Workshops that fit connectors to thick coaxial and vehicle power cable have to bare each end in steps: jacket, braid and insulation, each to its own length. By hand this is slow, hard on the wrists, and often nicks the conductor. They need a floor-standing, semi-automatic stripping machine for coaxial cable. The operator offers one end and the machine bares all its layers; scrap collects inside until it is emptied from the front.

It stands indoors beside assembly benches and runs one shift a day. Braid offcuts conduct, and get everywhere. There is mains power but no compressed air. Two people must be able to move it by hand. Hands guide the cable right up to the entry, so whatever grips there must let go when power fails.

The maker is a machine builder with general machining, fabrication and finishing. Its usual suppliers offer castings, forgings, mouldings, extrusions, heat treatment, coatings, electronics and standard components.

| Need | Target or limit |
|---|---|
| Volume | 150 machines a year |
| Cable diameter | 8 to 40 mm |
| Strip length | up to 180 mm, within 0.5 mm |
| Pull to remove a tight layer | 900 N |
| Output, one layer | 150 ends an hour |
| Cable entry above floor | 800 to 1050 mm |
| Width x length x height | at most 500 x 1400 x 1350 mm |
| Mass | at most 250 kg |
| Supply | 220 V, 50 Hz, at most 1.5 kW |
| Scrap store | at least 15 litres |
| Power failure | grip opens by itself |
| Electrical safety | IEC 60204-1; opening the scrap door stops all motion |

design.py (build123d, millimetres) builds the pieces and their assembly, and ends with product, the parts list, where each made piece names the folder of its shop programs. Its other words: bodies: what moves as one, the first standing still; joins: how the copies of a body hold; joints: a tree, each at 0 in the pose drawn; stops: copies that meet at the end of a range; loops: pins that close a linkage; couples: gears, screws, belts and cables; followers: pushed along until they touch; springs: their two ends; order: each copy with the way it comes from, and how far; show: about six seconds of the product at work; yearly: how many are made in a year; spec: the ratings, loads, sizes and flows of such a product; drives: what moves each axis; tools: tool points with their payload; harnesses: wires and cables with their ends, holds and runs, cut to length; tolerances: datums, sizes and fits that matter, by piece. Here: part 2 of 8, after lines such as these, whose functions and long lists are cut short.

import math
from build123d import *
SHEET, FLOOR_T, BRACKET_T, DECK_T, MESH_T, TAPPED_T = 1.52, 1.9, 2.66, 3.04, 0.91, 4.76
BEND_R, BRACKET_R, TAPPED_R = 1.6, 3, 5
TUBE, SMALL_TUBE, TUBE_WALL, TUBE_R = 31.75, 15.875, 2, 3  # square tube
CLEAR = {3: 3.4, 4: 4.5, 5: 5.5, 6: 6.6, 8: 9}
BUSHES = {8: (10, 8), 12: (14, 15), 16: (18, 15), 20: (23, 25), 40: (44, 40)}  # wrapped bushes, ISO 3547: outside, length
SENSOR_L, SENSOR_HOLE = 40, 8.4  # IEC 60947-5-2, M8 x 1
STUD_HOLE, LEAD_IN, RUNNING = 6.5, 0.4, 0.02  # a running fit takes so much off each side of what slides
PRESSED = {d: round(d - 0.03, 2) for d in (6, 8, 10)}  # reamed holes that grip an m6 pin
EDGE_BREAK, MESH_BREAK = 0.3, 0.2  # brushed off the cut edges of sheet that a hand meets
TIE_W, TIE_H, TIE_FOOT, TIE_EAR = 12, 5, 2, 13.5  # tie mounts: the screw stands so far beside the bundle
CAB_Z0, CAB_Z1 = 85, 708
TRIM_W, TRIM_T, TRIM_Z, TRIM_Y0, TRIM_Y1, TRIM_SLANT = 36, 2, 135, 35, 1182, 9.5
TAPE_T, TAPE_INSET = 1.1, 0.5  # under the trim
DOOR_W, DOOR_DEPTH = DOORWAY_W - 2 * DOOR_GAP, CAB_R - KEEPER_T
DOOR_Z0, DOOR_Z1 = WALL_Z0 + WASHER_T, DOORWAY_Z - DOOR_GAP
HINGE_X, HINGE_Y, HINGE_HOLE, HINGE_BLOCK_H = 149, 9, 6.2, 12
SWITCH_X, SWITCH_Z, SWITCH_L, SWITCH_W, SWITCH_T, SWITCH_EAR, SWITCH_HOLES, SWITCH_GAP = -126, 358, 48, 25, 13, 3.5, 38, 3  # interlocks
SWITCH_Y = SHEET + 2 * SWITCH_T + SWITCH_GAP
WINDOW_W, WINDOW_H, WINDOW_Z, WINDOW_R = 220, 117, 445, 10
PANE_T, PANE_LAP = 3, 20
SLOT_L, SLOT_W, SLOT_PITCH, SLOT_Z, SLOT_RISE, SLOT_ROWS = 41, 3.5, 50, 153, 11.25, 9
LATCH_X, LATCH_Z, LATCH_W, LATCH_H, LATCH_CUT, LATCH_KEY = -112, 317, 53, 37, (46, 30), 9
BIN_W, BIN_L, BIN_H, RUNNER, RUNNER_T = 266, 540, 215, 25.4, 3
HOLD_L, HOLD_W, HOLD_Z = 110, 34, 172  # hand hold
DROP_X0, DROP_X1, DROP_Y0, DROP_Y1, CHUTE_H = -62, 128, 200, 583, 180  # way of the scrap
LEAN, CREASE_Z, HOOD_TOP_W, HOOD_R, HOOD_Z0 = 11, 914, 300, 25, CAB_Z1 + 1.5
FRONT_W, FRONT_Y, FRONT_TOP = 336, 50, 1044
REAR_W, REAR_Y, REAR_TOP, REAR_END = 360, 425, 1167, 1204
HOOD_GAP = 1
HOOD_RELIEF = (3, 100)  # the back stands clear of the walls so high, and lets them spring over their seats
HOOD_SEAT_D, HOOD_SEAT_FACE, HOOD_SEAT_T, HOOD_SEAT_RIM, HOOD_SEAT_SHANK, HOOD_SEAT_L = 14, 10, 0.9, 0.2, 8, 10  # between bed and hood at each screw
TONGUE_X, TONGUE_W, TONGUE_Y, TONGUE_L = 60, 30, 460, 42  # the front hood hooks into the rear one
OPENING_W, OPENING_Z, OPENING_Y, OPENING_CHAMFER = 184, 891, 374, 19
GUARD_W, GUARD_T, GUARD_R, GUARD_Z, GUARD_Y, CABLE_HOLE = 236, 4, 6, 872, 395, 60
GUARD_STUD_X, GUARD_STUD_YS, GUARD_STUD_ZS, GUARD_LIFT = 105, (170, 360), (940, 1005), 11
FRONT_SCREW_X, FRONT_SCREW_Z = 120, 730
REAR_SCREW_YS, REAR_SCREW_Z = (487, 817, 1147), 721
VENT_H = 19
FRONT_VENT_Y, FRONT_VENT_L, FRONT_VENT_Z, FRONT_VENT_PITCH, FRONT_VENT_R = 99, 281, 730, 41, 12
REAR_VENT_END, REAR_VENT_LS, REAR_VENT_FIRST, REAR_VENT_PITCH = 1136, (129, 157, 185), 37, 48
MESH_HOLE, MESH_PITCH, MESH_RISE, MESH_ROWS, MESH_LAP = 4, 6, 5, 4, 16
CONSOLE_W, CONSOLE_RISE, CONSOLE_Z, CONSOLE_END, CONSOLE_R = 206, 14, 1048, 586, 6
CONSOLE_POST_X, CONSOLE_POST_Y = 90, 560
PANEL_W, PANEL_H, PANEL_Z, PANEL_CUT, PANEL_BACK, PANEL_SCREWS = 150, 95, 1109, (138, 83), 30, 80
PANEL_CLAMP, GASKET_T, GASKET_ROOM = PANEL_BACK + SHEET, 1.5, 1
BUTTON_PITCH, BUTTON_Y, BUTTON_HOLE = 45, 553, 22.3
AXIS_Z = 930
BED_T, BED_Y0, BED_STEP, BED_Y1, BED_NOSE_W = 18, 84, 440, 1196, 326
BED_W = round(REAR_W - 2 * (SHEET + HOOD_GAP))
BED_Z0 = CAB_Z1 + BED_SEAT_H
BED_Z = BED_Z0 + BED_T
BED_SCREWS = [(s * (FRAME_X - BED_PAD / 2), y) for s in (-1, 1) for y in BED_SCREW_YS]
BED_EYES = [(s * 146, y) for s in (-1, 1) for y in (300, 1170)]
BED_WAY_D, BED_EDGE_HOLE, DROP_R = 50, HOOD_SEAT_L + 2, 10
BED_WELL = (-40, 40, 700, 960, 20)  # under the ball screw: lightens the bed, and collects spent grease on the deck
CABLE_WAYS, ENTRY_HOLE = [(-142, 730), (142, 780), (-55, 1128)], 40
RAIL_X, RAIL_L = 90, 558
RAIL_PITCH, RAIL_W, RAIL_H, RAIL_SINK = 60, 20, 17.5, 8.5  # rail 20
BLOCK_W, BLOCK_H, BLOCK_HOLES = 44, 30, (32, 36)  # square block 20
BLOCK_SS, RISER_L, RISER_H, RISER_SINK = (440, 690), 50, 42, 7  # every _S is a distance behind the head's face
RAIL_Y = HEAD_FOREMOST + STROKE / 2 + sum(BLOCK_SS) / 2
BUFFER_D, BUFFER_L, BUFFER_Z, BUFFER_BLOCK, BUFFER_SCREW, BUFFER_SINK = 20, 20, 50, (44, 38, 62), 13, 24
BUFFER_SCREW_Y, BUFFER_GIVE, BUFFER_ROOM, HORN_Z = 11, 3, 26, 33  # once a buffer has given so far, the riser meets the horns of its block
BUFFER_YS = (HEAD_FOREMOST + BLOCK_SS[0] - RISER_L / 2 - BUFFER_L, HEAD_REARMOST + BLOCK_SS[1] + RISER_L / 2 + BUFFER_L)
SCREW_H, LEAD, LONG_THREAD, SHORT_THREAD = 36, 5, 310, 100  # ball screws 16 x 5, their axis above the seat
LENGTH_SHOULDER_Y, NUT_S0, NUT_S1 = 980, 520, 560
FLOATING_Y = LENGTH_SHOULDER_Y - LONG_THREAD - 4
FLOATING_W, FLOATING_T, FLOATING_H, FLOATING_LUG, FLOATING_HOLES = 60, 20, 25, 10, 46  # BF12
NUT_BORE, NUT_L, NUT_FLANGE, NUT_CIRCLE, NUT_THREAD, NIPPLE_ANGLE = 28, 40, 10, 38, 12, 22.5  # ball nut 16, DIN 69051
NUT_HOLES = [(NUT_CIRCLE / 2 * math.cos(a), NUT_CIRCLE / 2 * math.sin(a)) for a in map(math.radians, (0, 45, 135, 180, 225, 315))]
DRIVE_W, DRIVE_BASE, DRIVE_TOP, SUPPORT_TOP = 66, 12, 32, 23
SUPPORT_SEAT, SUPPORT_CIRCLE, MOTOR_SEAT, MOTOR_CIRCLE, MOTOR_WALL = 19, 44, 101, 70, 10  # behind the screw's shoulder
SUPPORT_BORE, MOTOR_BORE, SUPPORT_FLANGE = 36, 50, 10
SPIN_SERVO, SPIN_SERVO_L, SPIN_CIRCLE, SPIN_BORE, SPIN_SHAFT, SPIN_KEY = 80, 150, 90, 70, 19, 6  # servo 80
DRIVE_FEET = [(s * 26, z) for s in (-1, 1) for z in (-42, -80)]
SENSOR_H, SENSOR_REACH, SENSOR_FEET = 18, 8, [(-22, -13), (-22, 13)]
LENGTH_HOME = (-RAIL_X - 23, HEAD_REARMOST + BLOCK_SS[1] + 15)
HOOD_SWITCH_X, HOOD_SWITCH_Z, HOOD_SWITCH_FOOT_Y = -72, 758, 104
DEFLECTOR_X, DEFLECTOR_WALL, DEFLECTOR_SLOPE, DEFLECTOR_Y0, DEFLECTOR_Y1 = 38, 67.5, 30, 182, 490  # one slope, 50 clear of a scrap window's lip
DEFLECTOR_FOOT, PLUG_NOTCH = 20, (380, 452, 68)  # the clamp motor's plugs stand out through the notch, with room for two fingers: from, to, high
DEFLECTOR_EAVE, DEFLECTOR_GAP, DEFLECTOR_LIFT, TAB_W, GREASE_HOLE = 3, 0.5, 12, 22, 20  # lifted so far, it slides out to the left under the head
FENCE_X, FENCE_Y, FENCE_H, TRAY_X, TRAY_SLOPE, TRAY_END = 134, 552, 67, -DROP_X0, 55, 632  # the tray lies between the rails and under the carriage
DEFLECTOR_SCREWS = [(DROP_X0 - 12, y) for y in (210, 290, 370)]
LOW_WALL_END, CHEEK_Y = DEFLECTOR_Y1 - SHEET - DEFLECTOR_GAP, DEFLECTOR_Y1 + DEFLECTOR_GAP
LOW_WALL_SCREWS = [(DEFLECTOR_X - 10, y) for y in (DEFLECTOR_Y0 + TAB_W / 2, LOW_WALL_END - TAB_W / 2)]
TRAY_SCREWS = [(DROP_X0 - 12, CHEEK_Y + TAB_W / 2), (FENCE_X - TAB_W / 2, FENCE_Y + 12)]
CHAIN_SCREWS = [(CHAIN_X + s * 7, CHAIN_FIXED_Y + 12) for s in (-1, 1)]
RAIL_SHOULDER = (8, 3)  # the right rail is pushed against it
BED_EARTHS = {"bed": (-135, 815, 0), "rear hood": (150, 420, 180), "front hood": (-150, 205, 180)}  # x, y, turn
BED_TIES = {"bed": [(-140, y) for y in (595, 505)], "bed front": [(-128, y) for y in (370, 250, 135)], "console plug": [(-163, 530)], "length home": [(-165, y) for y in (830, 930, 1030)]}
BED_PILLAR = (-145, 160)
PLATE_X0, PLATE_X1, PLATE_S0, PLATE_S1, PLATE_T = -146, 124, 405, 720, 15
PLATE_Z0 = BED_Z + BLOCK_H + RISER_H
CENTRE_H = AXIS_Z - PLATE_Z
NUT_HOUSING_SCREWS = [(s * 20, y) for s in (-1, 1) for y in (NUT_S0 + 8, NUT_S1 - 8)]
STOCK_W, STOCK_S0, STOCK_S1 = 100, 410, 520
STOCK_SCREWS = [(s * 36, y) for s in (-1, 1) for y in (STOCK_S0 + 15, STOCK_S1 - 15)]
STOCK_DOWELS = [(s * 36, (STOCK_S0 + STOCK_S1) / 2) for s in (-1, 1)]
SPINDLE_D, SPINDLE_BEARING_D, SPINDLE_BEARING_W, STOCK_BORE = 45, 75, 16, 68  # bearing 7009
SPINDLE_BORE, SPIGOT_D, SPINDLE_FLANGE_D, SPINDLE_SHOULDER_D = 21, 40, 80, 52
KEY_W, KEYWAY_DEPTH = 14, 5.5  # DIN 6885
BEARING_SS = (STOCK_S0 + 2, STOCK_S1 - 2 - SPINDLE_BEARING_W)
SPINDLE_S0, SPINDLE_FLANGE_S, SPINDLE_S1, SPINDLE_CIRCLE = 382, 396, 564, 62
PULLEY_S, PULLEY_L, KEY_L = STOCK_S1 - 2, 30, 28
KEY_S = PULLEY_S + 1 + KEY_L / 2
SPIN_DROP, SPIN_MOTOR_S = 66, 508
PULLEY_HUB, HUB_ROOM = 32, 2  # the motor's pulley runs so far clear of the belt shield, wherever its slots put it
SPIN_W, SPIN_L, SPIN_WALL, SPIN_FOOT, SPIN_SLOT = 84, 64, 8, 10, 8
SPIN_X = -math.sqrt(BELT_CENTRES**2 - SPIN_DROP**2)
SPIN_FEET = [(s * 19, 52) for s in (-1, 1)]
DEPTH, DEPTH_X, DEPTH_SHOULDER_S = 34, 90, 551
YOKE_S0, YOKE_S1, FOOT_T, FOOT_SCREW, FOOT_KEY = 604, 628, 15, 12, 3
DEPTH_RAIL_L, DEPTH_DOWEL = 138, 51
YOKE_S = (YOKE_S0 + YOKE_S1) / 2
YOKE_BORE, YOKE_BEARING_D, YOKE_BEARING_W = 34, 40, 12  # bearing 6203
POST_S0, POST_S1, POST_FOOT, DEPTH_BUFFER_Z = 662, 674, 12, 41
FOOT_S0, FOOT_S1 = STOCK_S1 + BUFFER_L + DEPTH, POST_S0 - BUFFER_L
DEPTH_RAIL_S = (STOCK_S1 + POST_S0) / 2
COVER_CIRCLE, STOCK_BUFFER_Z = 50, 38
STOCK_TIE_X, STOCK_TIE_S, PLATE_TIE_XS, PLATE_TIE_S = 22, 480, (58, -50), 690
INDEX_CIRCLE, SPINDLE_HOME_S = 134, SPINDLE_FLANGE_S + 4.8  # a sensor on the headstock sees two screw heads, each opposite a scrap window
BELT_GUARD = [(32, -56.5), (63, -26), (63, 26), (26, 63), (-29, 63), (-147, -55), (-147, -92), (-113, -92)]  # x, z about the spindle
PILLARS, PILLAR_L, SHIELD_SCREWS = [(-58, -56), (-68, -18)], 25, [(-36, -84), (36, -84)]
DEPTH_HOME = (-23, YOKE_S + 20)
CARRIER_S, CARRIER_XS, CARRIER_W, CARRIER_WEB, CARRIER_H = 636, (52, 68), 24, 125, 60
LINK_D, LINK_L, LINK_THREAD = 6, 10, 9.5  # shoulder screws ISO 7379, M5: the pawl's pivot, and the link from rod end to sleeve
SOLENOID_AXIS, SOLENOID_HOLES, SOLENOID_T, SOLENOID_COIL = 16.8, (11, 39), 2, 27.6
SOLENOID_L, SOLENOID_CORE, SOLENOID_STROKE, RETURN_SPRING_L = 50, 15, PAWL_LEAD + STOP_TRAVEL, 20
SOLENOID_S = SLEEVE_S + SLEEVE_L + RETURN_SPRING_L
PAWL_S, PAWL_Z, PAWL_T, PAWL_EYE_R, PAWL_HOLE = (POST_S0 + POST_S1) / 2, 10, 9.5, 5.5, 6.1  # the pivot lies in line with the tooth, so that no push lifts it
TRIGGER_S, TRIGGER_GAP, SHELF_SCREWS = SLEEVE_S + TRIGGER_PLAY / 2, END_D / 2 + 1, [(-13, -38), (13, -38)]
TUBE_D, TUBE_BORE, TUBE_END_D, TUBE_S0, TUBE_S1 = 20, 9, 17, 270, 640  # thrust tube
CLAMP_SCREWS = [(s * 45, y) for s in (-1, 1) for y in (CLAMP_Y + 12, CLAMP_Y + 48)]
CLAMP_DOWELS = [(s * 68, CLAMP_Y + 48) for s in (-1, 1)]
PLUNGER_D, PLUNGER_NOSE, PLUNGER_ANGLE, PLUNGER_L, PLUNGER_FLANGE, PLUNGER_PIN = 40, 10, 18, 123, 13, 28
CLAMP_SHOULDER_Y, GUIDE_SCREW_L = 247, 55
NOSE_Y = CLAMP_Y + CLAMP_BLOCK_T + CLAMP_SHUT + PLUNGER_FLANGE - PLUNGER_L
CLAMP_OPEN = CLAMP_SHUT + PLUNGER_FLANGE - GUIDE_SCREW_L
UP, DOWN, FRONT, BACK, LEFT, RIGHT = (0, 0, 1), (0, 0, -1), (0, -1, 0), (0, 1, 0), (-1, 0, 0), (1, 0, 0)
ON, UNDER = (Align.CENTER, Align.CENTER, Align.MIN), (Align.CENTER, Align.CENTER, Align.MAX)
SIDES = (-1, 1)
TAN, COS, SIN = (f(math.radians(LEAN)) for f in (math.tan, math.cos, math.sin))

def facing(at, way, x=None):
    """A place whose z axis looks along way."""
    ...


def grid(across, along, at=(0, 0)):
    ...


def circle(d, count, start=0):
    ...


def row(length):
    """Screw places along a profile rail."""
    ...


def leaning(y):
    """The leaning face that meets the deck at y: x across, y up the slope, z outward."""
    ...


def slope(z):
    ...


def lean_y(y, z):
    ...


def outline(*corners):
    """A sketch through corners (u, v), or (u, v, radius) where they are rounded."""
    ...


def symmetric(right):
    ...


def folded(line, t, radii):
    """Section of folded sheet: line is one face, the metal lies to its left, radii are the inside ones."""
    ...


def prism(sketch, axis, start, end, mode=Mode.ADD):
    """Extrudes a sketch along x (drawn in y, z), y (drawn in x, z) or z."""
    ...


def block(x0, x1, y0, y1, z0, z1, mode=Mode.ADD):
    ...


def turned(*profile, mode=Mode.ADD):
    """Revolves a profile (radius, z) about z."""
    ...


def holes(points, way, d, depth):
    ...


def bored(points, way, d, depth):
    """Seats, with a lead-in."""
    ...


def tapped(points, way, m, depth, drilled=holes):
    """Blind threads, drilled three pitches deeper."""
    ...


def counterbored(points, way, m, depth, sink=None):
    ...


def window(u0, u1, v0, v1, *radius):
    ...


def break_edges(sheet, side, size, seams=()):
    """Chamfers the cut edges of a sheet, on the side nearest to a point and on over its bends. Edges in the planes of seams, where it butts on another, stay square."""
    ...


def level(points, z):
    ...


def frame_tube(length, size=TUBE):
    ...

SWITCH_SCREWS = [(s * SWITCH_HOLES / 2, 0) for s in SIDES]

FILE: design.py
def make_hood_lug():  # takes a screw of the front hood
    y = SHEET / COS
    with BuildPart() as lug:
        prism(folded([(y + 32 * TAN, 32), (y, 0), (y + 30, 0)], TAPPED_T, [TAPPED_R]), "x", -15, 15)
        holes([((FRONT_SCREW_Z - CAB_Z1) * Vector(0, TAN, 1))], (0, COS, -SIN), 5, 8)
    return lug.part


def make_hood_tongue():
    half = TONGUE_W / 2
    with BuildPart() as tongue:
        prism(symmetric([(half, 0), (half, TONGUE_L - 8), (half - 4, TONGUE_L, 2)]), "z", -BRACKET_T, 0)
    return tongue.part


def trim_y(z):
    return TRIM_Y0 + (CAB_Z1 - z) * math.tan(math.radians(TRIM_SLANT))


TRIM_TOP, TRIM_FOOT = TRIM_Z + TRIM_W, TRIM_Z + TRIM_W + 0.5
UPRIGHT_TRIM = [(trim_y(TRIM_FOOT), TRIM_FOOT), (trim_y(TRIM_FOOT) + TRIM_W, TRIM_FOOT), (TRIM_Y0 + TRIM_W, CAB_Z1), (TRIM_Y0, CAB_Z1)]
LONG_TRIM = [(trim_y(TRIM_Z), TRIM_Z), (TRIM_Y1, TRIM_Z), (TRIM_Y1, TRIM_TOP), (trim_y(TRIM_TOP), TRIM_TOP)]


def make_upright_trim():
    with BuildPart() as trim:
        prism(outline(*UPRIGHT_TRIM), "z", 0, TRIM_T)
    return trim.part


def make_long_trim():
    with BuildPart() as trim:
        prism(outline(*LONG_TRIM), "z", 0, TRIM_T)
    return trim.part


def make_tape(trim):  # lets the acrylic grow and shrink on the steel
    with BuildPart() as tape:
        with BuildSketch():
            Polygon(*trim, align=None)
            offset(amount=-TAPE_INSET)
        extrude(amount=TAPE_T)
    return tape.part


# ---------------------------------------------------------------- door and bin
def pan(width, length, depth):
    """A sheet on z = 0 with four edges folded up."""
    corner = BEND_R + SHEET + 0.2
    for axis, a, b in (("y", width / 2, length / 2), ("x", length / 2, width / 2)):
        prism(folded([(-a, depth), (-a, 0), (a, 0), (a, depth)], SHEET, [BEND_R] * 2), axis, corner - b, b - corner)


DOOR_MID = (DOOR_Z0 + DOOR_Z1) / 2
PANE_STUDS = grid(WINDOW_W + PANE_LAP, WINDOW_H - PANE_LAP)


def make_door(broken=EDGE_BREAK):  # lies on its face: x toward the latch, y up
    with BuildPart() as door:
        pan(DOOR_W, DOOR_Z1 - DOOR_Z0, DOOR_DEPTH)
        with BuildSketch():
            with Locations((0, WINDOW_Z - DOOR_MID)):
                RectangleRounded(WINDOW_W, WINDOW_H, WINDOW_R)
            with Locations((-LATCH_X, LATCH_Z - DOOR_MID)):
                Rectangle(*LATCH_CUT)
            for k in range(SLOT_ROWS):
                with Locations((0, SLOT_Z + k * SLOT_RISE - DOOR_MID)):
                    with GridLocations(SLOT_PITCH, 1, 5 - k % 2, 1):
                        SlotOverall(SLOT_L, SLOT_W)
        extrude(amount=SHEET, mode=Mode.SUBTRACT)
        holes([(-HINGE_X, DOOR_Z0 - DOOR_MID, HINGE_Y)], BACK, 5.2, DOOR_Z1 - DOOR_Z0)
        break_edges(door, (0, 0, 0), broken)
    return door.part


def make_hinge_block():
    with BuildPart() as hinge:
        block(-20, 5.4, -5.5, 7.2, 0, HINGE_BLOCK_H)
        holes([(0, 0, 0)], UP, 5, HINGE_BLOCK_H)
    return hinge.part


def make_door_stiffener():  # between the hinge blocks; keeps the door from twisting against its stay
    return frame_tube(DOOR_Z1 - DOOR_Z0 - 2 * (SHEET + HINGE_BLOCK_H), SMALL_TUBE)


def make_door_pane():
    with BuildPart() as pane:
        with BuildSketch():
            RectangleRounded(WINDOW_W + 2 * PANE_LAP, WINDOW_H + PANE_LAP, 5)
            with Locations(*PANE_STUDS):
                Circle(STUD_HOLE / 2, mode=Mode.SUBTRACT)
        extrude(amount=PANE_T)
    return pane.part


def make_scrap_bin():  # floor and sides
    half = BIN_W / 2
    with BuildPart() as trough:
        prism(folded([(-half, BIN_H), (-half, 0), (half, 0), (half, BIN_H)], SHEET, [BEND_R] * 2), "y", SHEET, BIN_L - SHEET)
    return trough.part


def make_bin_end():
    with BuildPart() as end:
        with BuildSketch():
            add(window(-BIN_W / 2, BIN_W / 2, 0, BIN_H, BEND_R + SHEET))
            with Locations((0, HOLD_Z)):
                SlotOverall(HOLD_L, HOLD_W, mode=Mode.SUBTRACT)
        extrude(amount=SHEET)
    return end.part


def make_bin_grip():  # keeps the fingers off the hand hold's edge
    return frame_tube(HOLD_L, SMALL_TUBE)


# ---------------------------------------------------------------- hoods
def hood_line(width, top):
    right = [(width / 2, HOOD_Z0), (width / 2, CREASE_Z), (HOOD_TOP_W / 2, top)]
    return right + [(-x, z) for x, z in right[::-1]]


def hood_section(width, top):
    return folded(hood_line(width, top), SHEET, [BEND_R, HOOD_R - SHEET, HOOD_R - SHEET, BEND_R])


def hood_end(width, top, height):
    return outline(*[(x, height(z), HOOD_R) if z == top else (x, height(z)) for x, z in hood_line(width, top)])


def hood_wall(side, width, top=None):
    """A side wall's outer face, from the crease: x along the machine, y up to the given top, or else down. Also the way inward."""
    away = Vector(side * (HOOD_TOP_W - width) / 2, 0, top - CREASE_Z).normalized() if top else Vector(DOWN)
    plane = Plane((side * width / 2, 0, CREASE_Z), x_dir=BACK, z_dir=Vector(BACK).cross(away))
    return plane, plane.z_dir * (-1 if plane.z_dir.X * side > 0 else 1)


FRONT_WALLS = [hood_wall(s, FRONT_W) for s in SIDES]
REAR_WALLS = [hood_wall(s, REAR_W, top) for s in SIDES for top in (None, REAR_TOP)]
# Vents: front end, length, and the middle's distance from the crease.
FRONT_VENTS = [(FRONT_VENT_Y + k * FRONT_VENT_PITCH * TAN, FRONT_VENT_L, CREASE_Z - FRONT_VENT_Z - VENT_H / 2 - k * FRONT_VENT_PITCH) for k in range(3)]
REAR_VENTS = [(REAR_VENT_END - length, length, REAR_VENT_FIRST + k * REAR_VENT_PITCH) for k, length in enumerate(REAR_VENT_LS)]


def make_front_hood(broken=EDGE_BREAK):
    half, cut, shift = OPENING_W / 2, OPENING_CHAMFER, VENT_H * TAN
    with BuildPart() as hood:
        prism(hood_section(FRONT_W, FRONT_TOP), "y", FRONT_Y, lean_y(REAR_Y, FRONT_TOP))
        split(bisect_by=leaning(FRONT_Y).offset(-SHEET), keep=Keep.BOTTOM)
        split(bisect_by=leaning(REAR_Y).offset(HOOD_GAP), keep=Keep.TOP)
        prism(outline((-half, 0), (half, 0), (half, OPENING_Y - cut), (half - cut, OPENING_Y), (cut - half, OPENING_Y), (-half, OPENING_Y - cut)), "z", FRONT_TOP - SHEET, FRONT_TOP, Mode.SUBTRACT)
        with BuildSketch(*[plane for plane, _ in FRONT_WALLS]):
            for u, length, v in FRONT_VENTS:
                low, high = v + VENT_H / 2, v - VENT_H / 2
                add(outline((u, low), (u + shift, high, FRONT_VENT_R), (u + length + shift, high), (u + length, low, FRONT_VENT_R)))
        extrude(amount=2 * SHEET, both=True, mode=Mode.SUBTRACT)
        for z in (FRONT_TOP, FRONT_TOP - SHEET):
            break_edges(hood, (0, GUARD_Y, z), broken, [leaning(FRONT_Y).offset(-SHEET), leaning(REAR_Y).offset(HOOD_GAP)])
    return hood.part


def make_front_hood_face(broken=EDGE_BREAK):
    half, cut, low, top = OPENING_W / 2, OPENING_CHAMFER, slope(OPENING_Z), slope(FRONT_TOP)
    with BuildPart() as face:
        with BuildSketch():
            add(hood_end(FRONT_W, FRONT_TOP, slope))
            add(outline((-half, top), (-half, low + cut), (cut - half, low), (half - cut, low), (half, low + cut), (half, top)), mode=Mode.SUBTRACT)
            with Locations(*[(s * FRONT_SCREW_X, slope(FRONT_SCREW_Z)) for s in SIDES]):
                Circle(3, mode=Mode.SUBTRACT)
        extrude(amount=-SHEET)
        break_edges(face, (0, low / 2, 0), broken)
    return face.part


def make_guard():
    y, top = FRONT_Y + SHEET / COS, FRONT_TOP - SHEET
    with BuildPart() as guard:
        prism(folded([(GUARD_Y, top), (lean_y(y, top), top), (lean_y(y, GUARD_Z), GUARD_Z)], GUARD_T, [GUARD_R]), "x", -GUARD_W / 2, GUARD_W / 2)
        with BuildSketch(leaning(FRONT_Y)):
            with Locations((0, slope(AXIS_Z))):
                Circle(CABLE_HOLE / 2)
            with Locations(*[(s * GUARD_STUD_X, slope(z) + GUARD_LIFT / 2) for s in SIDES for z in GUARD_STUD_ZS]):
                SlotCenterToCenter(GUARD_LIFT, STUD_HOLE, rotation=90)
        extrude(amount=-2 * GUARD_T, mode=Mode.SUBTRACT)
        with BuildSketch(Plane.XY.offset(top)):
            with Locations(*[(s * GUARD_STUD_X, y + 1) for s in SIDES for y in GUARD_STUD_YS]):
                SlotCenterToCenter(2, STUD_HOLE, rotation=90)
        extrude(amount=-GUARD_T, mode=Mode.SUBTRACT)
    return guard.part


def make_rear_hood(broken=EDGE_BREAK):
    with BuildPart() as hood:
        prism(hood_section(REAR_W, REAR_TOP), "y", REAR_Y, REAR_END - SHEET)
        split(bisect_by=leaning(REAR_Y).offset(-SHEET), keep=Keep.BOTTOM)
        with BuildSketch(*[plane for plane, _ in REAR_WALLS]):
            for u, length, v in REAR_VENTS:
                with Locations((u + length / 2, v)):
                    Rectangle(length, VENT_H)
        extrude(amount=2 * SHEET, both=True, mode=Mode.SUBTRACT)
        holes([(-REAR_W / 2, y, REAR_SCREW_Z) for y in REAR_SCREW_YS], RIGHT, 6, REAR_W)
        prism(window(-70, 70, BUTTON_Y - 22, BUTTON_Y + 22, 5), "z", REAR_TOP - SHEET, REAR_TOP, Mode.SUBTRACT)  # under the buttons
        holes([(s * CONSOLE_POST_X, CONSOLE_POST_Y, REAR_TOP) for s in SIDES], DOWN, 5, SHEET)
        for z in (REAR_TOP, REAR_TOP - SHEET):
            break_edges(hood, (0, CONSOLE_END, z), broken, [leaning(REAR_Y).offset(-SHEET)])
    return hood.part


CONSOLE_FACE = leaning(REAR_Y).offset(CONSOLE_RISE)
PANEL_V = slope(PANEL_Z) - CONSOLE_RISE * TAN
CONSOLE_TOP = REAR_TOP + CONSOLE_RISE


def make_rear_hood_face(broken=EDGE_BREAK):
    arch = [(BED_NOSE_W / 2 + 2, 0), (BED_NOSE_W / 2 + 2, slope(CREASE_Z - 10), 10), (110, slope(FRONT_TOP - 22), 10)]  # the head passes here
    with BuildPart() as face:
        with BuildSketch():
            add(hood_end(REAR_W, REAR_TOP, slope))
            add(symmetric(arch), mode=Mode.SUBTRACT)
            with Locations(*[(s * TONGUE_X, slope(FRONT_TOP - SHEET - (BRACKET_T - SHEET * SIN) / 2)) for s in SIDES]):
                Rectangle(TONGUE_W + 1, BRACKET_T + 1, mode=Mode.SUBTRACT)
            with Locations((0, PANEL_V)):
                RectangleRounded(PANEL_W + 10, PANEL_H - 5, 4, mode=Mode.SUBTRACT)
                with GridLocations(2 * CONSOLE_POST_X, 1, 2, 1):
                    Circle(2.5, mode=Mode.SUBTRACT)
        extrude(amount=-SHEET)
        break_edges(face, (0, slope(CONSOLE_Z), 0), broken)
    return face.part


def make_rear_hood_back(broken=EDGE_BREAK):
    wide, high = HOOD_RELIEF
    with BuildPart() as back:
        prism(hood_end(REAR_W, REAR_TOP, lambda z: z - CAB_Z1), "z", 0, SHEET)
        for s in SIDES:
            prism(window(s * REAR_W / 2 - wide, s * REAR_W / 2 + wide, -high, high, 2), "z", 0, SHEET, Mode.SUBTRACT)
        break_edges(back, (0, high, 0), broken)
    return back.part


def make_hood_seat():  # tapped M5; its cone of 20 degrees leads the hood's wall on
    shank, rim = HOOD_SEAT_SHANK / 2, HOOD_SEAT_D / 2
    with BuildPart() as seat:
        turned((0, -HOOD_SEAT_L), (shank - LEAD_IN, -HOOD_SEAT_L), (shank, LEAD_IN - HOOD_SEAT_L), (shank, 0), (rim, 0), (rim, HOOD_SEAT_RIM), (HOOD_SEAT_FACE / 2, HOOD_SEAT_T), (0, HOOD_SEAT_T))
        holes([(0, 0, HOOD_SEAT_T)], DOWN, 5, HOOD_SEAT_T + HOOD_SEAT_L)
    return seat.part


def mesh_ends(vents):
    """Where the studs stand, before and behind the vents."""
    return min(u for u, _, _ in vents) - 10, max(u + length for u, length, _ in vents) + 12


def perforation(vents):
    """Staggered holes behind each vent."""
    return [(u + length / 2 + MESH_PITCH * (i - pairs + 0.25 + k % 2 / 2), v + (k - (MESH_ROWS - 1) / 2) * MESH_RISE)
            for u, length, v in vents for pairs in [round(length / MESH_PITCH / 2)] for k in range(MESH_ROWS) for i in range(2 * pairs)]


FRONT_STUDS = [(u, v) for u in mesh_ends(FRONT_VENTS) for _, _, v in FRONT_VENTS[::2]]
REAR_CREASE = math.degrees(math.atan2((REAR_W - HOOD_TOP_W) / 2, REAR_TOP - CREASE_Z))
REAR_STUDS = [Rot(s * REAR_CREASE / 2, 0, 0) * Pos(u, s * REAR_VENTS[-1][2]) for u in mesh_ends(REAR_VENTS) for s in SIDES]


def mesh_hole(broken):
    """The room of one perforation, with both its rims broken."""
    with BuildPart(mode=Mode.PRIVATE) as room:
        Cylinder(MESH_HOLE / 2, 4 * MESH_T)
        if broken:
            with Locations(facing((0, 0, -broken), UP), facing((0, 0, MESH_T + broken), DOWN)):
                Cone(MESH_HOLE / 2 + 2 * broken, MESH_HOLE / 2, 2 * broken, align=ON)
    return room.part


def make_front_mesh(broken=MESH_BREAK):
    (u0, v1), (u1, v0) = FRONT_STUDS[0], FRONT_STUDS[-1]
    hole = mesh_hole(broken)
    with BuildPart() as mesh:
        block(u0 - 8, u1 + 8, v0 - MESH_LAP, v1 + MESH_LAP, 0, MESH_T)
        holes(level(FRONT_STUDS, 0), UP, STUD_HOLE, MESH_T)
        with Locations(*perforation(FRONT_VENTS)):
            add(hole, mode=Mode.SUBTRACT)
    return mesh.part


def make_rear_mesh(broken=MESH_BREAK):  # folded along x to lie in the hood's crease
    u0, u1 = mesh_ends(REAR_VENTS)
    edge = Vector(REAR_VENTS[-1][2] + MESH_LAP, 0).rotate(Axis.Z, REAR_CREASE / 2)
    hole = mesh_hole(broken)
    with BuildPart() as mesh:
        prism(folded([(-edge.X, edge.Y), (0, 0), (edge.X, edge.Y)], MESH_T, [BEND_R]), "x", u0 - 8, u1 + 8)
        with Locations(*REAR_STUDS):
            Hole(STUD_HOLE / 2, 2 * MESH_T)
        with Locations(*[Rot(s * REAR_CREASE / 2, 0, 0) * Pos(at) for s in SIDES for at in perforation([(u, length, s * v) for u, length, v in REAR_VENTS])]):
            add(hole, mode=Mode.SUBTRACT)
    return mesh.part


def console_line():
    y = REAR_Y - CONSOLE_RISE / COS
    return [(CONSOLE_END, REAR_TOP + 0.3), (CONSOLE_END, CONSOLE_TOP), (lean_y(y, CONSOLE_TOP), CONSOLE_TOP), (lean_y(y, CONSOLE_Z), CONSOLE_Z)]


def make_console():
    with BuildPart() as console:
        prism(folded(console_line(), SHEET, [BEND_R, CONSOLE_R]), "x", SHEET - CONSOLE_W / 2, CONSOLE_W / 2 - SHEET)
        with BuildSketch(CONSOLE_FACE):
            with Locations((0, PANEL_V)):
                Rectangle(*PANEL_CUT)
        extrude(amount=-SHEET, mode=Mode.SUBTRACT)
        holes([(k * BUTTON_PITCH, BUTTON_Y, CONSOLE_TOP) for k in (-1, 0, 1)], DOWN, BUTTON_HOLE, SHEET)  # IEC 60947-5-1, 22 mm
    return console.part


def make_console_cheek():
    heel, back, brow, chin = console_line()
    y = REAR_Y - 0.3
    with BuildPart() as cheek:
        prism(outline(heel, (*back, BEND_R + SHEET), (*brow, CONSOLE_R + SHEET), chin, (lean_y(y, CONSOLE_Z), CONSOLE_Z), (lean_y(y, heel[1]), heel[1])), "z", 0, SHEET)
    return cheek.part


def make_console_post():
    return sleeve(4, 9.525, CONSOLE_RISE - SHEET)


def make_panel_clamp():  # draws the touch panel onto its gasket
    half, back = PANEL_W / 2 + 1, -PANEL_CLAMP
    with BuildPart() as clamp:
        prism(folded([(-half, -SHEET), (-half, back), (half, back), (half, -SHEET)], SHEET, [BEND_R] * 2), "y", -15, 15)
        holes([(s * PANEL_SCREWS / 2, 0, back) for s in SIDES], UP, CLEAR[4], SHEET)
    return clamp.part


# ---------------------------------------------------------------- bed and screw drives
BED_TIE_SCREWS = [(x + TIE_EAR, y) for points in BED_TIES.values() for x, y in points]

HOOD_SWITCH = leaning(FRONT_Y).location * Pos(HOOD_SWITCH_X, slope(HOOD_SWITCH_Z), -SWITCH_Y)
HOOD_SWITCH_FEET = [(HOOD_SWITCH_X + s * 9, HOOD_SWITCH_FOOT_Y) for s in SIDES]
BED_EDGE = [(BED_NOSE_W / 2, BED_Y0, 5), (BED_NOSE_W / 2, BED_STEP, 10), (BED_W / 2, BED_STEP, 3), (BED_W / 2, BED_Y1, 5)]
BED_DROP = [(*corner, DROP_R) for corner in ((DEFLECTOR_X, DROP_Y0), (DROP_X1, DROP_Y0), (DROP_X1, FENCE_Y), (TRAY_X, FENCE_Y), (TRAY_X, DROP_Y1), (DROP_X0, DROP_Y1),
                                             (DROP_X0, DEFLECTOR_Y1), (DEFLECTOR_X, DEFLECTOR_Y1))]  # beside the clamp's drive and behind it
BUFFER_BLOCKS = [Pos(s * RAIL_X, y, BED_Z) * Rot(0, 0, 90 - 90 * s) for s, y in zip(SIDES, BUFFER_YS)]
BUFFER_SCREWS = [tuple((place * Pos(s * BUFFER_SCREW, BUFFER_SCREW_Y)).position)[:2] for place in BUFFER_BLOCKS for s in SIDES]
BED_THREADS = {
    4: DEFLECTOR_SCREWS + LOW_WALL_SCREWS + TRAY_SCREWS + CHAIN_SCREWS + BED_TIE_SCREWS + HOOD_SWITCH_FEET + [(LENGTH_HOME[0] + x, LENGTH_HOME[1] + y) for x, y in SENSOR_FEET],
    5: [(s * RAIL_X, RAIL_Y + y) for s in SIDES for y in row(RAIL_L)] + [at[:2] for at in BED_EARTHS.values()],  # rail bed 20
    6: [(x, y - z) for y in (CLAMP_SHOULDER_Y, LENGTH_SHOULDER_Y) for x, z in DRIVE_FEET] + [(s * FLOATING_HOLES / 2, FLOATING_Y) for s in SIDES] + BUFFER_SCREWS + [BED_PILLAR],
    8: CLAMP_SCREWS,
    10: BED_EYES,  # for lifting eyes
}


def make_bed():
    wide, high = RAIL_SHOULDER
    with BuildPart() as bed:
        prism(symmetric(BED_EDGE), "z", 0, BED_T)
        block(RAIL_X - RAIL_W / 2 - wide, RAIL_X - RAIL_W / 2, RAIL_Y - RAIL_L / 2, RAIL_Y + RAIL_L / 2, BED_T, BED_T + high)
        for opening in (outline(*BED_DROP), window(*BED_WELL)):
            prism(opening, "z", 0, BED_T, Mode.SUBTRACT)
        holes(level(CABLE_WAYS, 0), UP, BED_WAY_D, BED_T)
        counterbored(level(BED_SCREWS, BED_T), DOWN, 8, BED_T)
        holes(level(CLAMP_DOWELS, 0), UP, PRESSED[8], BED_T)
        for m, points in BED_THREADS.items():
            holes(level(points, 0), UP, m, BED_T)
        for s in SIDES:
            holes([(s * BED_W / 2, y, REAR_SCREW_Z - BED_Z0) for y in REAR_SCREW_YS], (-s, 0, 0), PRESSED[HOOD_SEAT_SHANK], BED_EDGE_HOLE)
    return bed.part


EAVE_X = DEFLECTOR_X - SHEET
GREASE_PORT = (EAVE_X, NOSE_Y + PLUNGER_L + NUT_FLANGE / 2 - CLAMP_OPEN, SCREW_H + EAVE_X * math.tan(math.radians(NIPPLE_ANGLE)))  # in line with the nut's nipple when the clamp is open


def under_roof(x):
    return DEFLECTOR_WALL + (EAVE_X - x) * math.tan(math.radians(DEFLECTOR_SLOPE))


DEFLECTOR_LINE = [(DROP_X0, 0), (DROP_X0, under_roof(DROP_X0)), (EAVE_X, DEFLECTOR_WALL), (EAVE_X, 0)]


def foot_tab(axis, wall, toe, middle):
    """Folds a tab out of the lower edge of a wall that runs along the axis, with a relief at each side; wall is its face away from the toe."""
    high, line = BEND_R + SHEET + 1, [(wall, BEND_R + SHEET + 2), (wall, 0), (toe, 0)]
    prism(window(wall - 2 * SHEET, wall + 2 * SHEET, 0, high), axis, middle - TAB_W / 2 - 2, middle + TAB_W / 2 + 2, Mode.SUBTRACT)
    prism(folded(line if toe > wall else line[::-1], SHEET, [BEND_R]), axis, middle - TAB_W / 2, middle + TAB_W / 2)


def make_scrap_deflector():  # a lean-to over the clamp's drive; its eave lies on the low wall
    toe, eave, (y0, y1, high) = DROP_X0 - DEFLECTOR_FOOT, DEFLECTOR_X + DEFLECTOR_EAVE, PLUG_NOTCH
    line = [*DEFLECTOR_LINE[:2], (eave, under_roof(eave))]
    with BuildPart() as roof:
        prism(folded([(toe, 0), *line], SHEET, [BEND_R] * 2), "y", DEFLECTOR_Y0, y0)
        prism(folded(line, SHEET, [BEND_R]), "y", y0, DEFLECTOR_Y1)
        prism(window(y0, y1, -high, high, 8), "x", DROP_X0 - SHEET, DROP_X0, Mode.SUBTRACT)
        holes(level(DEFLECTOR_SCREWS, 0), UP, 5, SHEET)
    return roof.part


def make_deflector_wall():  # between the clamp's drive and the way of the scrap
    with BuildPart() as wall:
        block(EAVE_X, DEFLECTOR_X, DEFLECTOR_Y0, LOW_WALL_END, 0, under_roof(DEFLECTOR_X))
        for x, y in LOW_WALL_SCREWS:
            foot_tab("y", DEFLECTOR_X, x - 6, y)
        holes(level(LOW_WALL_SCREWS, 0), UP, CLEAR[4], SHEET)
        holes([GREASE_PORT], RIGHT, GREASE_HOLE, SHEET)
    return wall.part


def make_tray_cheek():
    x, y = TRAY_SCREWS[0]
    with BuildPart() as cheek:
        prism(outline((CHEEK_Y, 0), (TRAY_END, 0), (TRAY_END, FENCE_H, 2), (CHEEK_Y, FENCE_H)), "x", DROP_X0 - SHEET, DROP_X0)
        foot_tab("y", DROP_X0, DROP_X0 - DEFLECTOR_FOOT, y)
        holes([(x, y, 0)], UP, 5, SHEET)
    return cheek.part


def make_deflector_end():
    with BuildPart() as end:
        prism(outline(*[(*corner, BEND_R) for corner in DEFLECTOR_LINE]), "z", 0, SHEET)
    return end.part


def make_scrap_fence():  # keeps braid off the right rail, and is the tray's right cheek
    x, y = TRAY_SCREWS[1]
    with BuildPart() as fence:
        prism(folded([(TRAY_X, TRAY_END), (TRAY_X, FENCE_Y), (FENCE_X, FENCE_Y)], SHEET, [BEND_R]), "z", 0, FENCE_H)
        foot_tab("x", FENCE_Y, FENCE_Y + DEFLECTOR_FOOT, x)
        holes([(x, y, 0)], UP, 5, SHEET)
    return fence.part


def make_scrap_tray():  # reaches as far back as the scrap windows ever go
    with BuildPart() as tray:
        block(-TRAY_X, TRAY_X, 0, math.floor((FENCE_H - 1) / math.sin(math.radians(TRAY_SLOPE))), 0, SHEET)
    return tray.part


def make_drive_bracket():  # z along the screw from its shoulder, y up
    with BuildPart() as bracket:
        floor, wall = DRIVE_BASE - SCREW_H, MOTOR_WALL - MOTOR_SEAT
        prism(outline((-SCREW_H, -3), (-SCREW_H, -MOTOR_SEAT), (DRIVE_TOP, -MOTOR_SEAT), (DRIVE_TOP, wall), (floor, wall), (floor, -SUPPORT_SEAT), (SUPPORT_TOP, -SUPPORT_SEAT), (SUPPORT_TOP, -3)), "x", -DRIVE_W / 2, DRIVE_W / 2)
        holes([(0, 0, -SUPPORT_SEAT)], UP, SUPPORT_BORE, SUPPORT_SEAT)  # FK 12 mount
        holes(level(circle(SUPPORT_CIRCLE, 4, 45), 0), DOWN, 4, SUPPORT_SEAT)
        bored([(0, 0, -MOTOR_SEAT)], UP, MOTOR_BORE, MOTOR_WALL + 1)  # servo 60 input
        holes(level(circle(MOTOR_CIRCLE, 4, 45)[:2], wall), DOWN, 5, MOTOR_WALL)
        tapped(level(circle(MOTOR_CIRCLE, 4, 45)[2:], -MOTOR_SEAT), UP, 5, MOTOR_WALL)
        holes([(x, floor, z) for x, z in DRIVE_FEET], FRONT, CLEAR[6], DRIVE_BASE)
    return bracket.part


def make_support_spacer():
    with BuildPart() as spacer:
        Box(FLOATING_W, FLOATING_T, SCREW_H - FLOATING_H, align=ON)
        with GridLocations(FLOATING_HOLES, 1, 2, 1):  # BF 12 base
            Hole(CLEAR[6] / 2)
    return spacer.part


def make_buffer_block():  # the buffer seats on y = 0, between two horns that reach over the rail block's wiper
    width, thick, high = BUFFER_BLOCK
    with BuildPart() as stop:
        block(-width / 2, width / 2, 0, thick, 0, high)
        block(-width / 2, width / 2, BUFFER_GIVE - BUFFER_L, 0, HORN_Z, high)
        block(-BUFFER_ROOM / 2, BUFFER_ROOM / 2, -BUFFER_L, 0, 0, high, Mode.SUBTRACT)
        counterbored([(s * BUFFER_SCREW, BUFFER_SCREW_Y, high) for s in SIDES], DOWN, 6, high, BUFFER_SINK)
        tapped([(0, 0, BUFFER_Z)], BACK, 6, 13)
    return stop.part


def make_sensor_bracket():  # the sensor's face lies over the origin and looks along x
    with BuildPart() as bracket:
        prism(folded([(-SENSOR_REACH - 21, 0), (-SENSOR_REACH, 0), (-SENSOR_REACH, SENSOR_H + 10)], BRACKET_T, [BRACKET_R]), "y", -19, 19)
        holes([(0, 0, SENSOR_H)], LEFT, SENSOR_HOLE, 20)
        holes(level(SENSOR_FEET, 0), UP, CLEAR[4], BRACKET_T)
    return bracket.part


def make_switch_bracket():  # holds the front hood's safety switch
    leg, half = [(lean_y(FRONT_Y + SWITCH_Y / COS, z), z) for z in (HOOD_SWITCH_Z + 7, BED_Z)], SWITCH_L / 2 + 2
    with BuildPart() as bracket:
        prism(folded([*leg, (HOOD_SWITCH_FOOT_Y + 10, BED_Z)], TAPPED_T, [TAPPED_R]), "x", HOOD_SWITCH_X - half, HOOD_SWITCH_X + half)
        holes([(HOOD_SWITCH * Pos(at)).position for at in SWITCH_SCREWS], (0, COS, -SIN), 4, TAPPED_T)
        holes(level(HOOD_SWITCH_FEET, BED_Z), UP, CLEAR[4], TAPPED_T)
    return bracket.part


# ---------------------------------------------------------------- carriage
BLOCKS = [(s * RAIL_X, y) for s in SIDES for y in BLOCK_SS]
RISER_SCREWS = [p for at in BLOCKS for p in grid(*BLOCK_HOLES, at)]
RAIL_DOWELS = [(RAIL_W / 2 + 4, DEPTH_RAIL_S + s * DEPTH_DOWEL) for s in SIDES]  # the depth rail is pushed against them
POST_SCREWS = [(s * 31, (POST_S0 + POST_S1) / 2) for s in SIDES]


def make_carriage_plate():
    with BuildPart() as plate:
        prism(window(PLATE_X0, PLATE_X1, PLATE_S0, PLATE_S1, 5), "z", 0, PLATE_T)
        counterbored(level(RISER_SCREWS, PLATE_T), DOWN, 5, PLATE_T, RISER_SINK)
        counterbored(level(NUT_HOUSING_SCREWS, PLATE_T), DOWN, 6, PLATE_T)
        counterbored(level(STOCK_SCREWS, 0), UP, 8, PLATE_T)
        holes(level(POST_SCREWS, 0), UP, 6, PLATE_T)
        holes(level(STOCK_DOWELS + RAIL_DOWELS, 0), UP, PRESSED[8], PLATE_T)
        holes([(DEPTH_X + x, DEPTH_SHOULDER_S + z, 0) for x, z in DRIVE_FEET] + [(SPIN_X + x, SPIN_MOTOR_S + y, 0) for x, y in SPIN_FEET], UP, 6, PLATE_T)
        holes([(0, DEPTH_RAIL_S + y, 0) for y in row(DEPTH_RAIL_L)] + [(x, CARRIER_S, 0) for x in CARRIER_XS], UP, 5, PLATE_T)
        holes([(DEPTH_HOME[0] + x, DEPTH_HOME[1] + y, 0) for x, y in SENSOR_FEET] + [(x, PLATE_TIE_S + TIE_EAR, 0) for x in PLATE_TIE_XS], UP, 4, PLATE_T)
    return plate.part


def make_riser():
    with BuildPart() as riser:
        Box(BLOCK_W, RISER_L, RISER_H, align=ON)
        with GridLocations(*BLOCK_HOLES, 2, 2):  # square block 20 table
            Hole(CLEAR[5] / 2)
    return riser.part


def make_nut_housing():  # origin on the screw's axis
    top = PLATE_Z0 - BED_Z - SCREW_H
    with BuildPart() as housing:
        block(-28, 28, NUT_S0 - NUT_S1, 0, -24, top)
        bored([(0, 0, 0)], FRONT, NUT_BORE, NUT_S1 - NUT_S0)  # nut housing 16
        tapped([(x, 0, z) for x, z in NUT_HOLES], FRONT, 5, NUT_THREAD)
        tapped([(x, y - NUT_S1, top) for x, y in NUT_HOUSING_SCREWS], DOWN, 6, 13)
    return housing.part


STOCK_TIE_SCREWS = [Vector(s * STOCK_TIE_X, STOCK_TIE_S + TIE_EAR, AXIS_Z + STOCK_W / 2) for s in SIDES[::-1]]
SPINDLE_HOME = Pos(0, SPINDLE_HOME_S, AXIS_Z + STOCK_W / 2) * Rot(0, 0, -90)
SPINDLE_HOME_SCREWS = [(SPINDLE_HOME * Pos(at)).position for at in SENSOR_FEET]


def make_headstock():  # origin on the spindle's axis, in the front face
    length, seat = STOCK_S1 - STOCK_S0, SPINDLE_BEARING_W + 2
    with BuildPart() as stock:
        block(-STOCK_W / 2, STOCK_W / 2, 0, length, -CENTRE_H, STOCK_W / 2)
        chamfer(stock.edges().filter_by(Axis.Y).group_by(Axis.Z)[-1], 20)
        holes([(0, 0, 0)], BACK, STOCK_BORE, length)
        for y, way in ((0, BACK), (length, FRONT)):
            bored([(0, y, 0)], way, SPINDLE_BEARING_D, seat)  # housing seat 7009
        tapped([(x, y - STOCK_S0, -CENTRE_H) for x, y in STOCK_SCREWS], UP, 8, 21)
        holes([(x, y - STOCK_S0, -CENTRE_H) for x, y in STOCK_DOWELS], UP, 8, 14)
        tapped([(0, length, STOCK_BUFFER_Z - CENTRE_H)], FRONT, 6, 13)
        tapped([(x, length, z) for x, z in SHIELD_SCREWS], FRONT, 4, 9)
        tapped([at - (0, STOCK_S0, AXIS_Z) for at in STOCK_TIE_SCREWS + SPINDLE_HOME_SCREWS], DOWN, 4, 9)
    return stock.part


SPINDLE_NECK, SPINDLE_THREAD = SPINDLE_FLANGE_S + 12, PULLEY_S + PULLEY_L
# Reliefs for the grinding wheel and the thread: diameter, from, to.
SPINDLE_RELIEFS = [(SPIGOT_D - 0.6, SPINDLE_FLANGE_S - 3, SPINDLE_FLANGE_S), (SPINDLE_D - 0.6, BEARING_SS[0], BEARING_SS[0] + 3), (SPINDLE_D - 2.4, SPINDLE_THREAD - 3, SPINDLE_THREAD)]


def grooved(*grooves):
    for d, z0, z1, *radius in grooves:
        turned((d / 2, z0, *radius), (d / 2 + 2, z0), (d / 2 + 2, z1), (d / 2, z1, *radius), mode=Mode.SUBTRACT)


def make_spindle():  # z behind the head's face
    r, bore, spigot, flange, shoulder = (d / 2 for d in (SPINDLE_D, SPINDLE_BORE, SPIGOT_D - RUNNING, SPINDLE_FLANGE_D, SPINDLE_SHOULDER_D))
    with BuildPart() as spindle:
        turned((bore, SPINDLE_S0), (spigot - 0.5, SPINDLE_S0), (spigot, SPINDLE_S0 + 0.5), (spigot, SPINDLE_FLANGE_S), (flange, SPINDLE_FLANGE_S), (flange, SPINDLE_NECK),
               (shoulder, SPINDLE_NECK), (shoulder, BEARING_SS[0]), (r, BEARING_SS[0]), (r, SPINDLE_S1 - 1), (r - 1, SPINDLE_S1), (bore, SPINDLE_S1))  # seats 7009, M45 x 1.5
        grooved(*SPINDLE_RELIEFS)
        for z, way in ((SPINDLE_S0, UP), (SPINDLE_S1, DOWN)):
            bored([(0, 0, z)], way, *BUSHES[TUBE_D])
        holes(level(circle(SPINDLE_CIRCLE, 6, 15), SPINDLE_FLANGE_S), UP, 6, SPINDLE_NECK - SPINDLE_FLANGE_S)
        with BuildSketch(Plane.YZ.offset(r - KEYWAY_DEPTH)):  # keyed shaft 45
            with Locations((0, KEY_S)):
                SlotOverall(KEY_L, KEY_W, rotation=90)
        extrude(amount=KEYWAY_DEPTH, mode=Mode.SUBTRACT)
    return spindle.part


def make_bearing_spacer():
    return sleeve(SPINDLE_D + 0.1, SPINDLE_SHOULDER_D, BEARING_SS[1] - BEARING_SS[0] - SPINDLE_BEARING_W)


def make_motor_bracket():  # origin on the motor's axis, in its seat
    low, half = SPIN_DROP - CENTRE_H, SPIN_W / 2
    with BuildPart() as bracket:
        prism(outline((0, low), (SPIN_L, low), (SPIN_L, low + SPIN_FOOT), (SPIN_WALL, low + SPIN_FOOT), (SPIN_WALL, half), (0, half)), "x", -half, half)
        bored([(0, 0, 0)], BACK, SPIN_BORE, SPIN_WALL)  # servo 80 input
        holes([(x, 0, z) for x, z in circle(SPIN_CIRCLE, 4, 45)], BACK, 6, SPIN_WALL)
        with BuildSketch(Plane.XY.offset(low)):  # slots to tension the belt
            with Locations(*SPIN_FEET):
                SlotCenterToCenter(SPIN_SLOT, CLEAR[6])
        extrude(amount=SPIN_FOOT, mode=Mode.SUBTRACT)
    return bracket.part


def make_belt_shield():  # closes the belt's guard toward the head; origin on the spindle's axis, y up
    with BuildPart() as shield:
        with BuildSketch():
            add(outline((48, -41), *BELT_GUARD[1:-1], (48, BELT_GUARD[-1][1], 4)))
            Circle(SPINDLE_BEARING_D / 2 + 1, mode=Mode.SUBTRACT)
            with Locations((SPIN_X + SPIN_SLOT / 2 - 20, -SPIN_DROP)):
                SlotCenterToCenter(40, PULLEY_HUB + 2 * HUB_ROOM, mode=Mode.SUBTRACT)
            with Locations((0, STOCK_BUFFER_Z - CENTRE_H)):
                Circle(BUFFER_D / 2 + 1, mode=Mode.SUBTRACT)
            with Locations(*SHIELD_SCREWS, *PILLARS):
                Circle(CLEAR[4] / 2, mode=Mode.SUBTRACT)
        extrude(amount=-BRACKET_T)
    return shield.part


def make_belt_guard():  # lies on its back, a flange folded up from each side
    corners = [Vector(c) for c in BELT_GUARD]
    flange = folded([(6, 0), (0, 0), (0, PILLAR_L + SHEET)][::-1], SHEET, [BEND_R])
    with BuildPart() as guard:
        with BuildSketch():
            Polygon(*BELT_GUARD, align=None)
            offset(amount=-BEND_R - SHEET, kind=Kind.INTERSECTION)
            Circle(35, mode=Mode.SUBTRACT)
            with Locations(*PILLARS):
                Circle(CLEAR[4] / 2, mode=Mode.SUBTRACT)
        extrude(amount=SHEET)
        for a, b in zip(corners, corners[1:] + corners[:1]):
            way = (b - a).normalized()
            extrude(Plane(a + way * 3.5, Vector(UP).cross(way), way) * flange, amount=(b - a).length - 7, dir=way)
    return guard.part


def make_yoke():  # origin on the spindle's axis, in the front face
    sole, nut, thick = BLOCK_H + FOOT_T - FOOT_KEY - CENTRE_H, SCREW_H - CENTRE_H, YOKE_S1 - YOKE_S0
    with BuildPart() as yoke:
        prism(outline((-32, sole), (30, sole, 8), (DEPTH_X - 28, nut - 26, 8), (DEPTH_X + 28, nut - 26, 8), (DEPTH_X + 28, nut + 24, 8), (22, 32, 12), (-32, 32, 12)), "y", 0, thick)
        holes([(0, 0, 0)], BACK, YOKE_BORE, thick)
        bored([(0, thick, 0)], FRONT, YOKE_BEARING_D, YOKE_BEARING_W)  # housing seat 6203
        tapped([(x, thick, z) for x, z in circle(COVER_CIRCLE, 4)], FRONT, 4, 10)
        bored([(DEPTH_X, 0, nut)], BACK, NUT_BORE, thick)  # nut housing 16
        tapped([(DEPTH_X + x, 0, nut + z) for x, z in NUT_HOLES], BACK, 5, NUT_THREAD)
        tapped([(s * FOOT_SCREW, thick / 2, sole) for s in SIDES], UP, 6, 14)
    return yoke.part


def make_yoke_foot():  # slot and lip take the moment of the ball screw beside the rail
    half, slot, back = BLOCK_W / 2 + 4, YOKE_S1 - YOKE_S + RUNNING, FOOT_S1 - YOKE_S
    with BuildPart() as foot:
        prism(symmetric([(10, FOOT_S0 - YOKE_S), (10, -25, 7), (half, -25), (half, back)]), "z", 0, FOOT_T)  # the tongue meets the front buffer
        block(BLOCK_W / 2, half, -25, back, -FOOT_KEY, 0)
        block(-half, half, -slot, slot, FOOT_T - FOOT_KEY, FOOT_T, Mode.SUBTRACT)
        holes(level(grid(*BLOCK_HOLES), 0), UP, CLEAR[5], FOOT_T)
        counterbored([(s * FOOT_SCREW, 0, 0) for s in SIDES], UP, 6, FOOT_T)
    return foot.part


def make_bearing_cover():
    with BuildPart() as cover:
        with BuildSketch():
            Circle(30.5)
            Circle(YOKE_BORE / 2, mode=Mode.SUBTRACT)
            with PolarLocations(COVER_CIRCLE / 2, 4):
                Circle(CLEAR[4] / 2, mode=Mode.SUBTRACT)
        extrude(amount=BRACKET_T)
    return cover.part


def make_stop_post():  # origin on the rod's axis, in the front face; the pawl hangs on its left ear
    thick, right = POST_S1 - POST_S0, [(38, -CENTRE_H), (38, POST_FOOT - CENTRE_H), (21, POST_FOOT - CENTRE_H, 4)]
    slot, low, ear = LINK_L / 2, PAWL_Z - 7, PAWL_Z + 8
    with BuildPart() as post:
        prism(outline(*right, (21, low, 3), (slot, low), (slot, -slot, 4), (-slot, -slot, 4), (-slot, ear), (-21, ear, 3), *[(-x, *rest) for x, *rest in right[::-1]]), "y", 0, thick)
        holes([(-slot, PAWL_S - POST_S0, PAWL_Z)], LEFT, 5, 21)
        holes([(0, 0, DEPTH_BUFFER_Z - CENTRE_H)], BACK, 6, thick)
        holes([(x, 0, z) for x, z in SHELF_SCREWS], BACK, 5, thick)
        holes([(x, y - POST_S0, -CENTRE_H) for x, y in POST_SCREWS], UP, CLEAR[6], POST_FOOT)
    return post.part


def make_solenoid_bracket():  # origin on the rod's axis, in the post's rear face
    with BuildPart() as bracket:
        prism(folded([(SOLENOID_S + SOLENOID_L - POST_S1, -SOLENOID_AXIS), (0, -SOLENOID_AXIS), (0, -48)], TAPPED_T, [TAPPED_R]), "x", -21, 21)
        holes([(x, 0, z) for x, z in SHELF_SCREWS], BACK, CLEAR[6], TAPPED_T)  # room to line the solenoid up
        holes([(0, SOLENOID_S + y - POST_S1, -SOLENOID_AXIS) for y in SOLENOID_HOLES], DOWN, 5, TAPPED_T)
        holes([(0, TRIGGER_S - POST_S1, -SOLENOID_AXIS)], DOWN, SENSOR_HOLE, TAPPED_T)
    return bracket.part
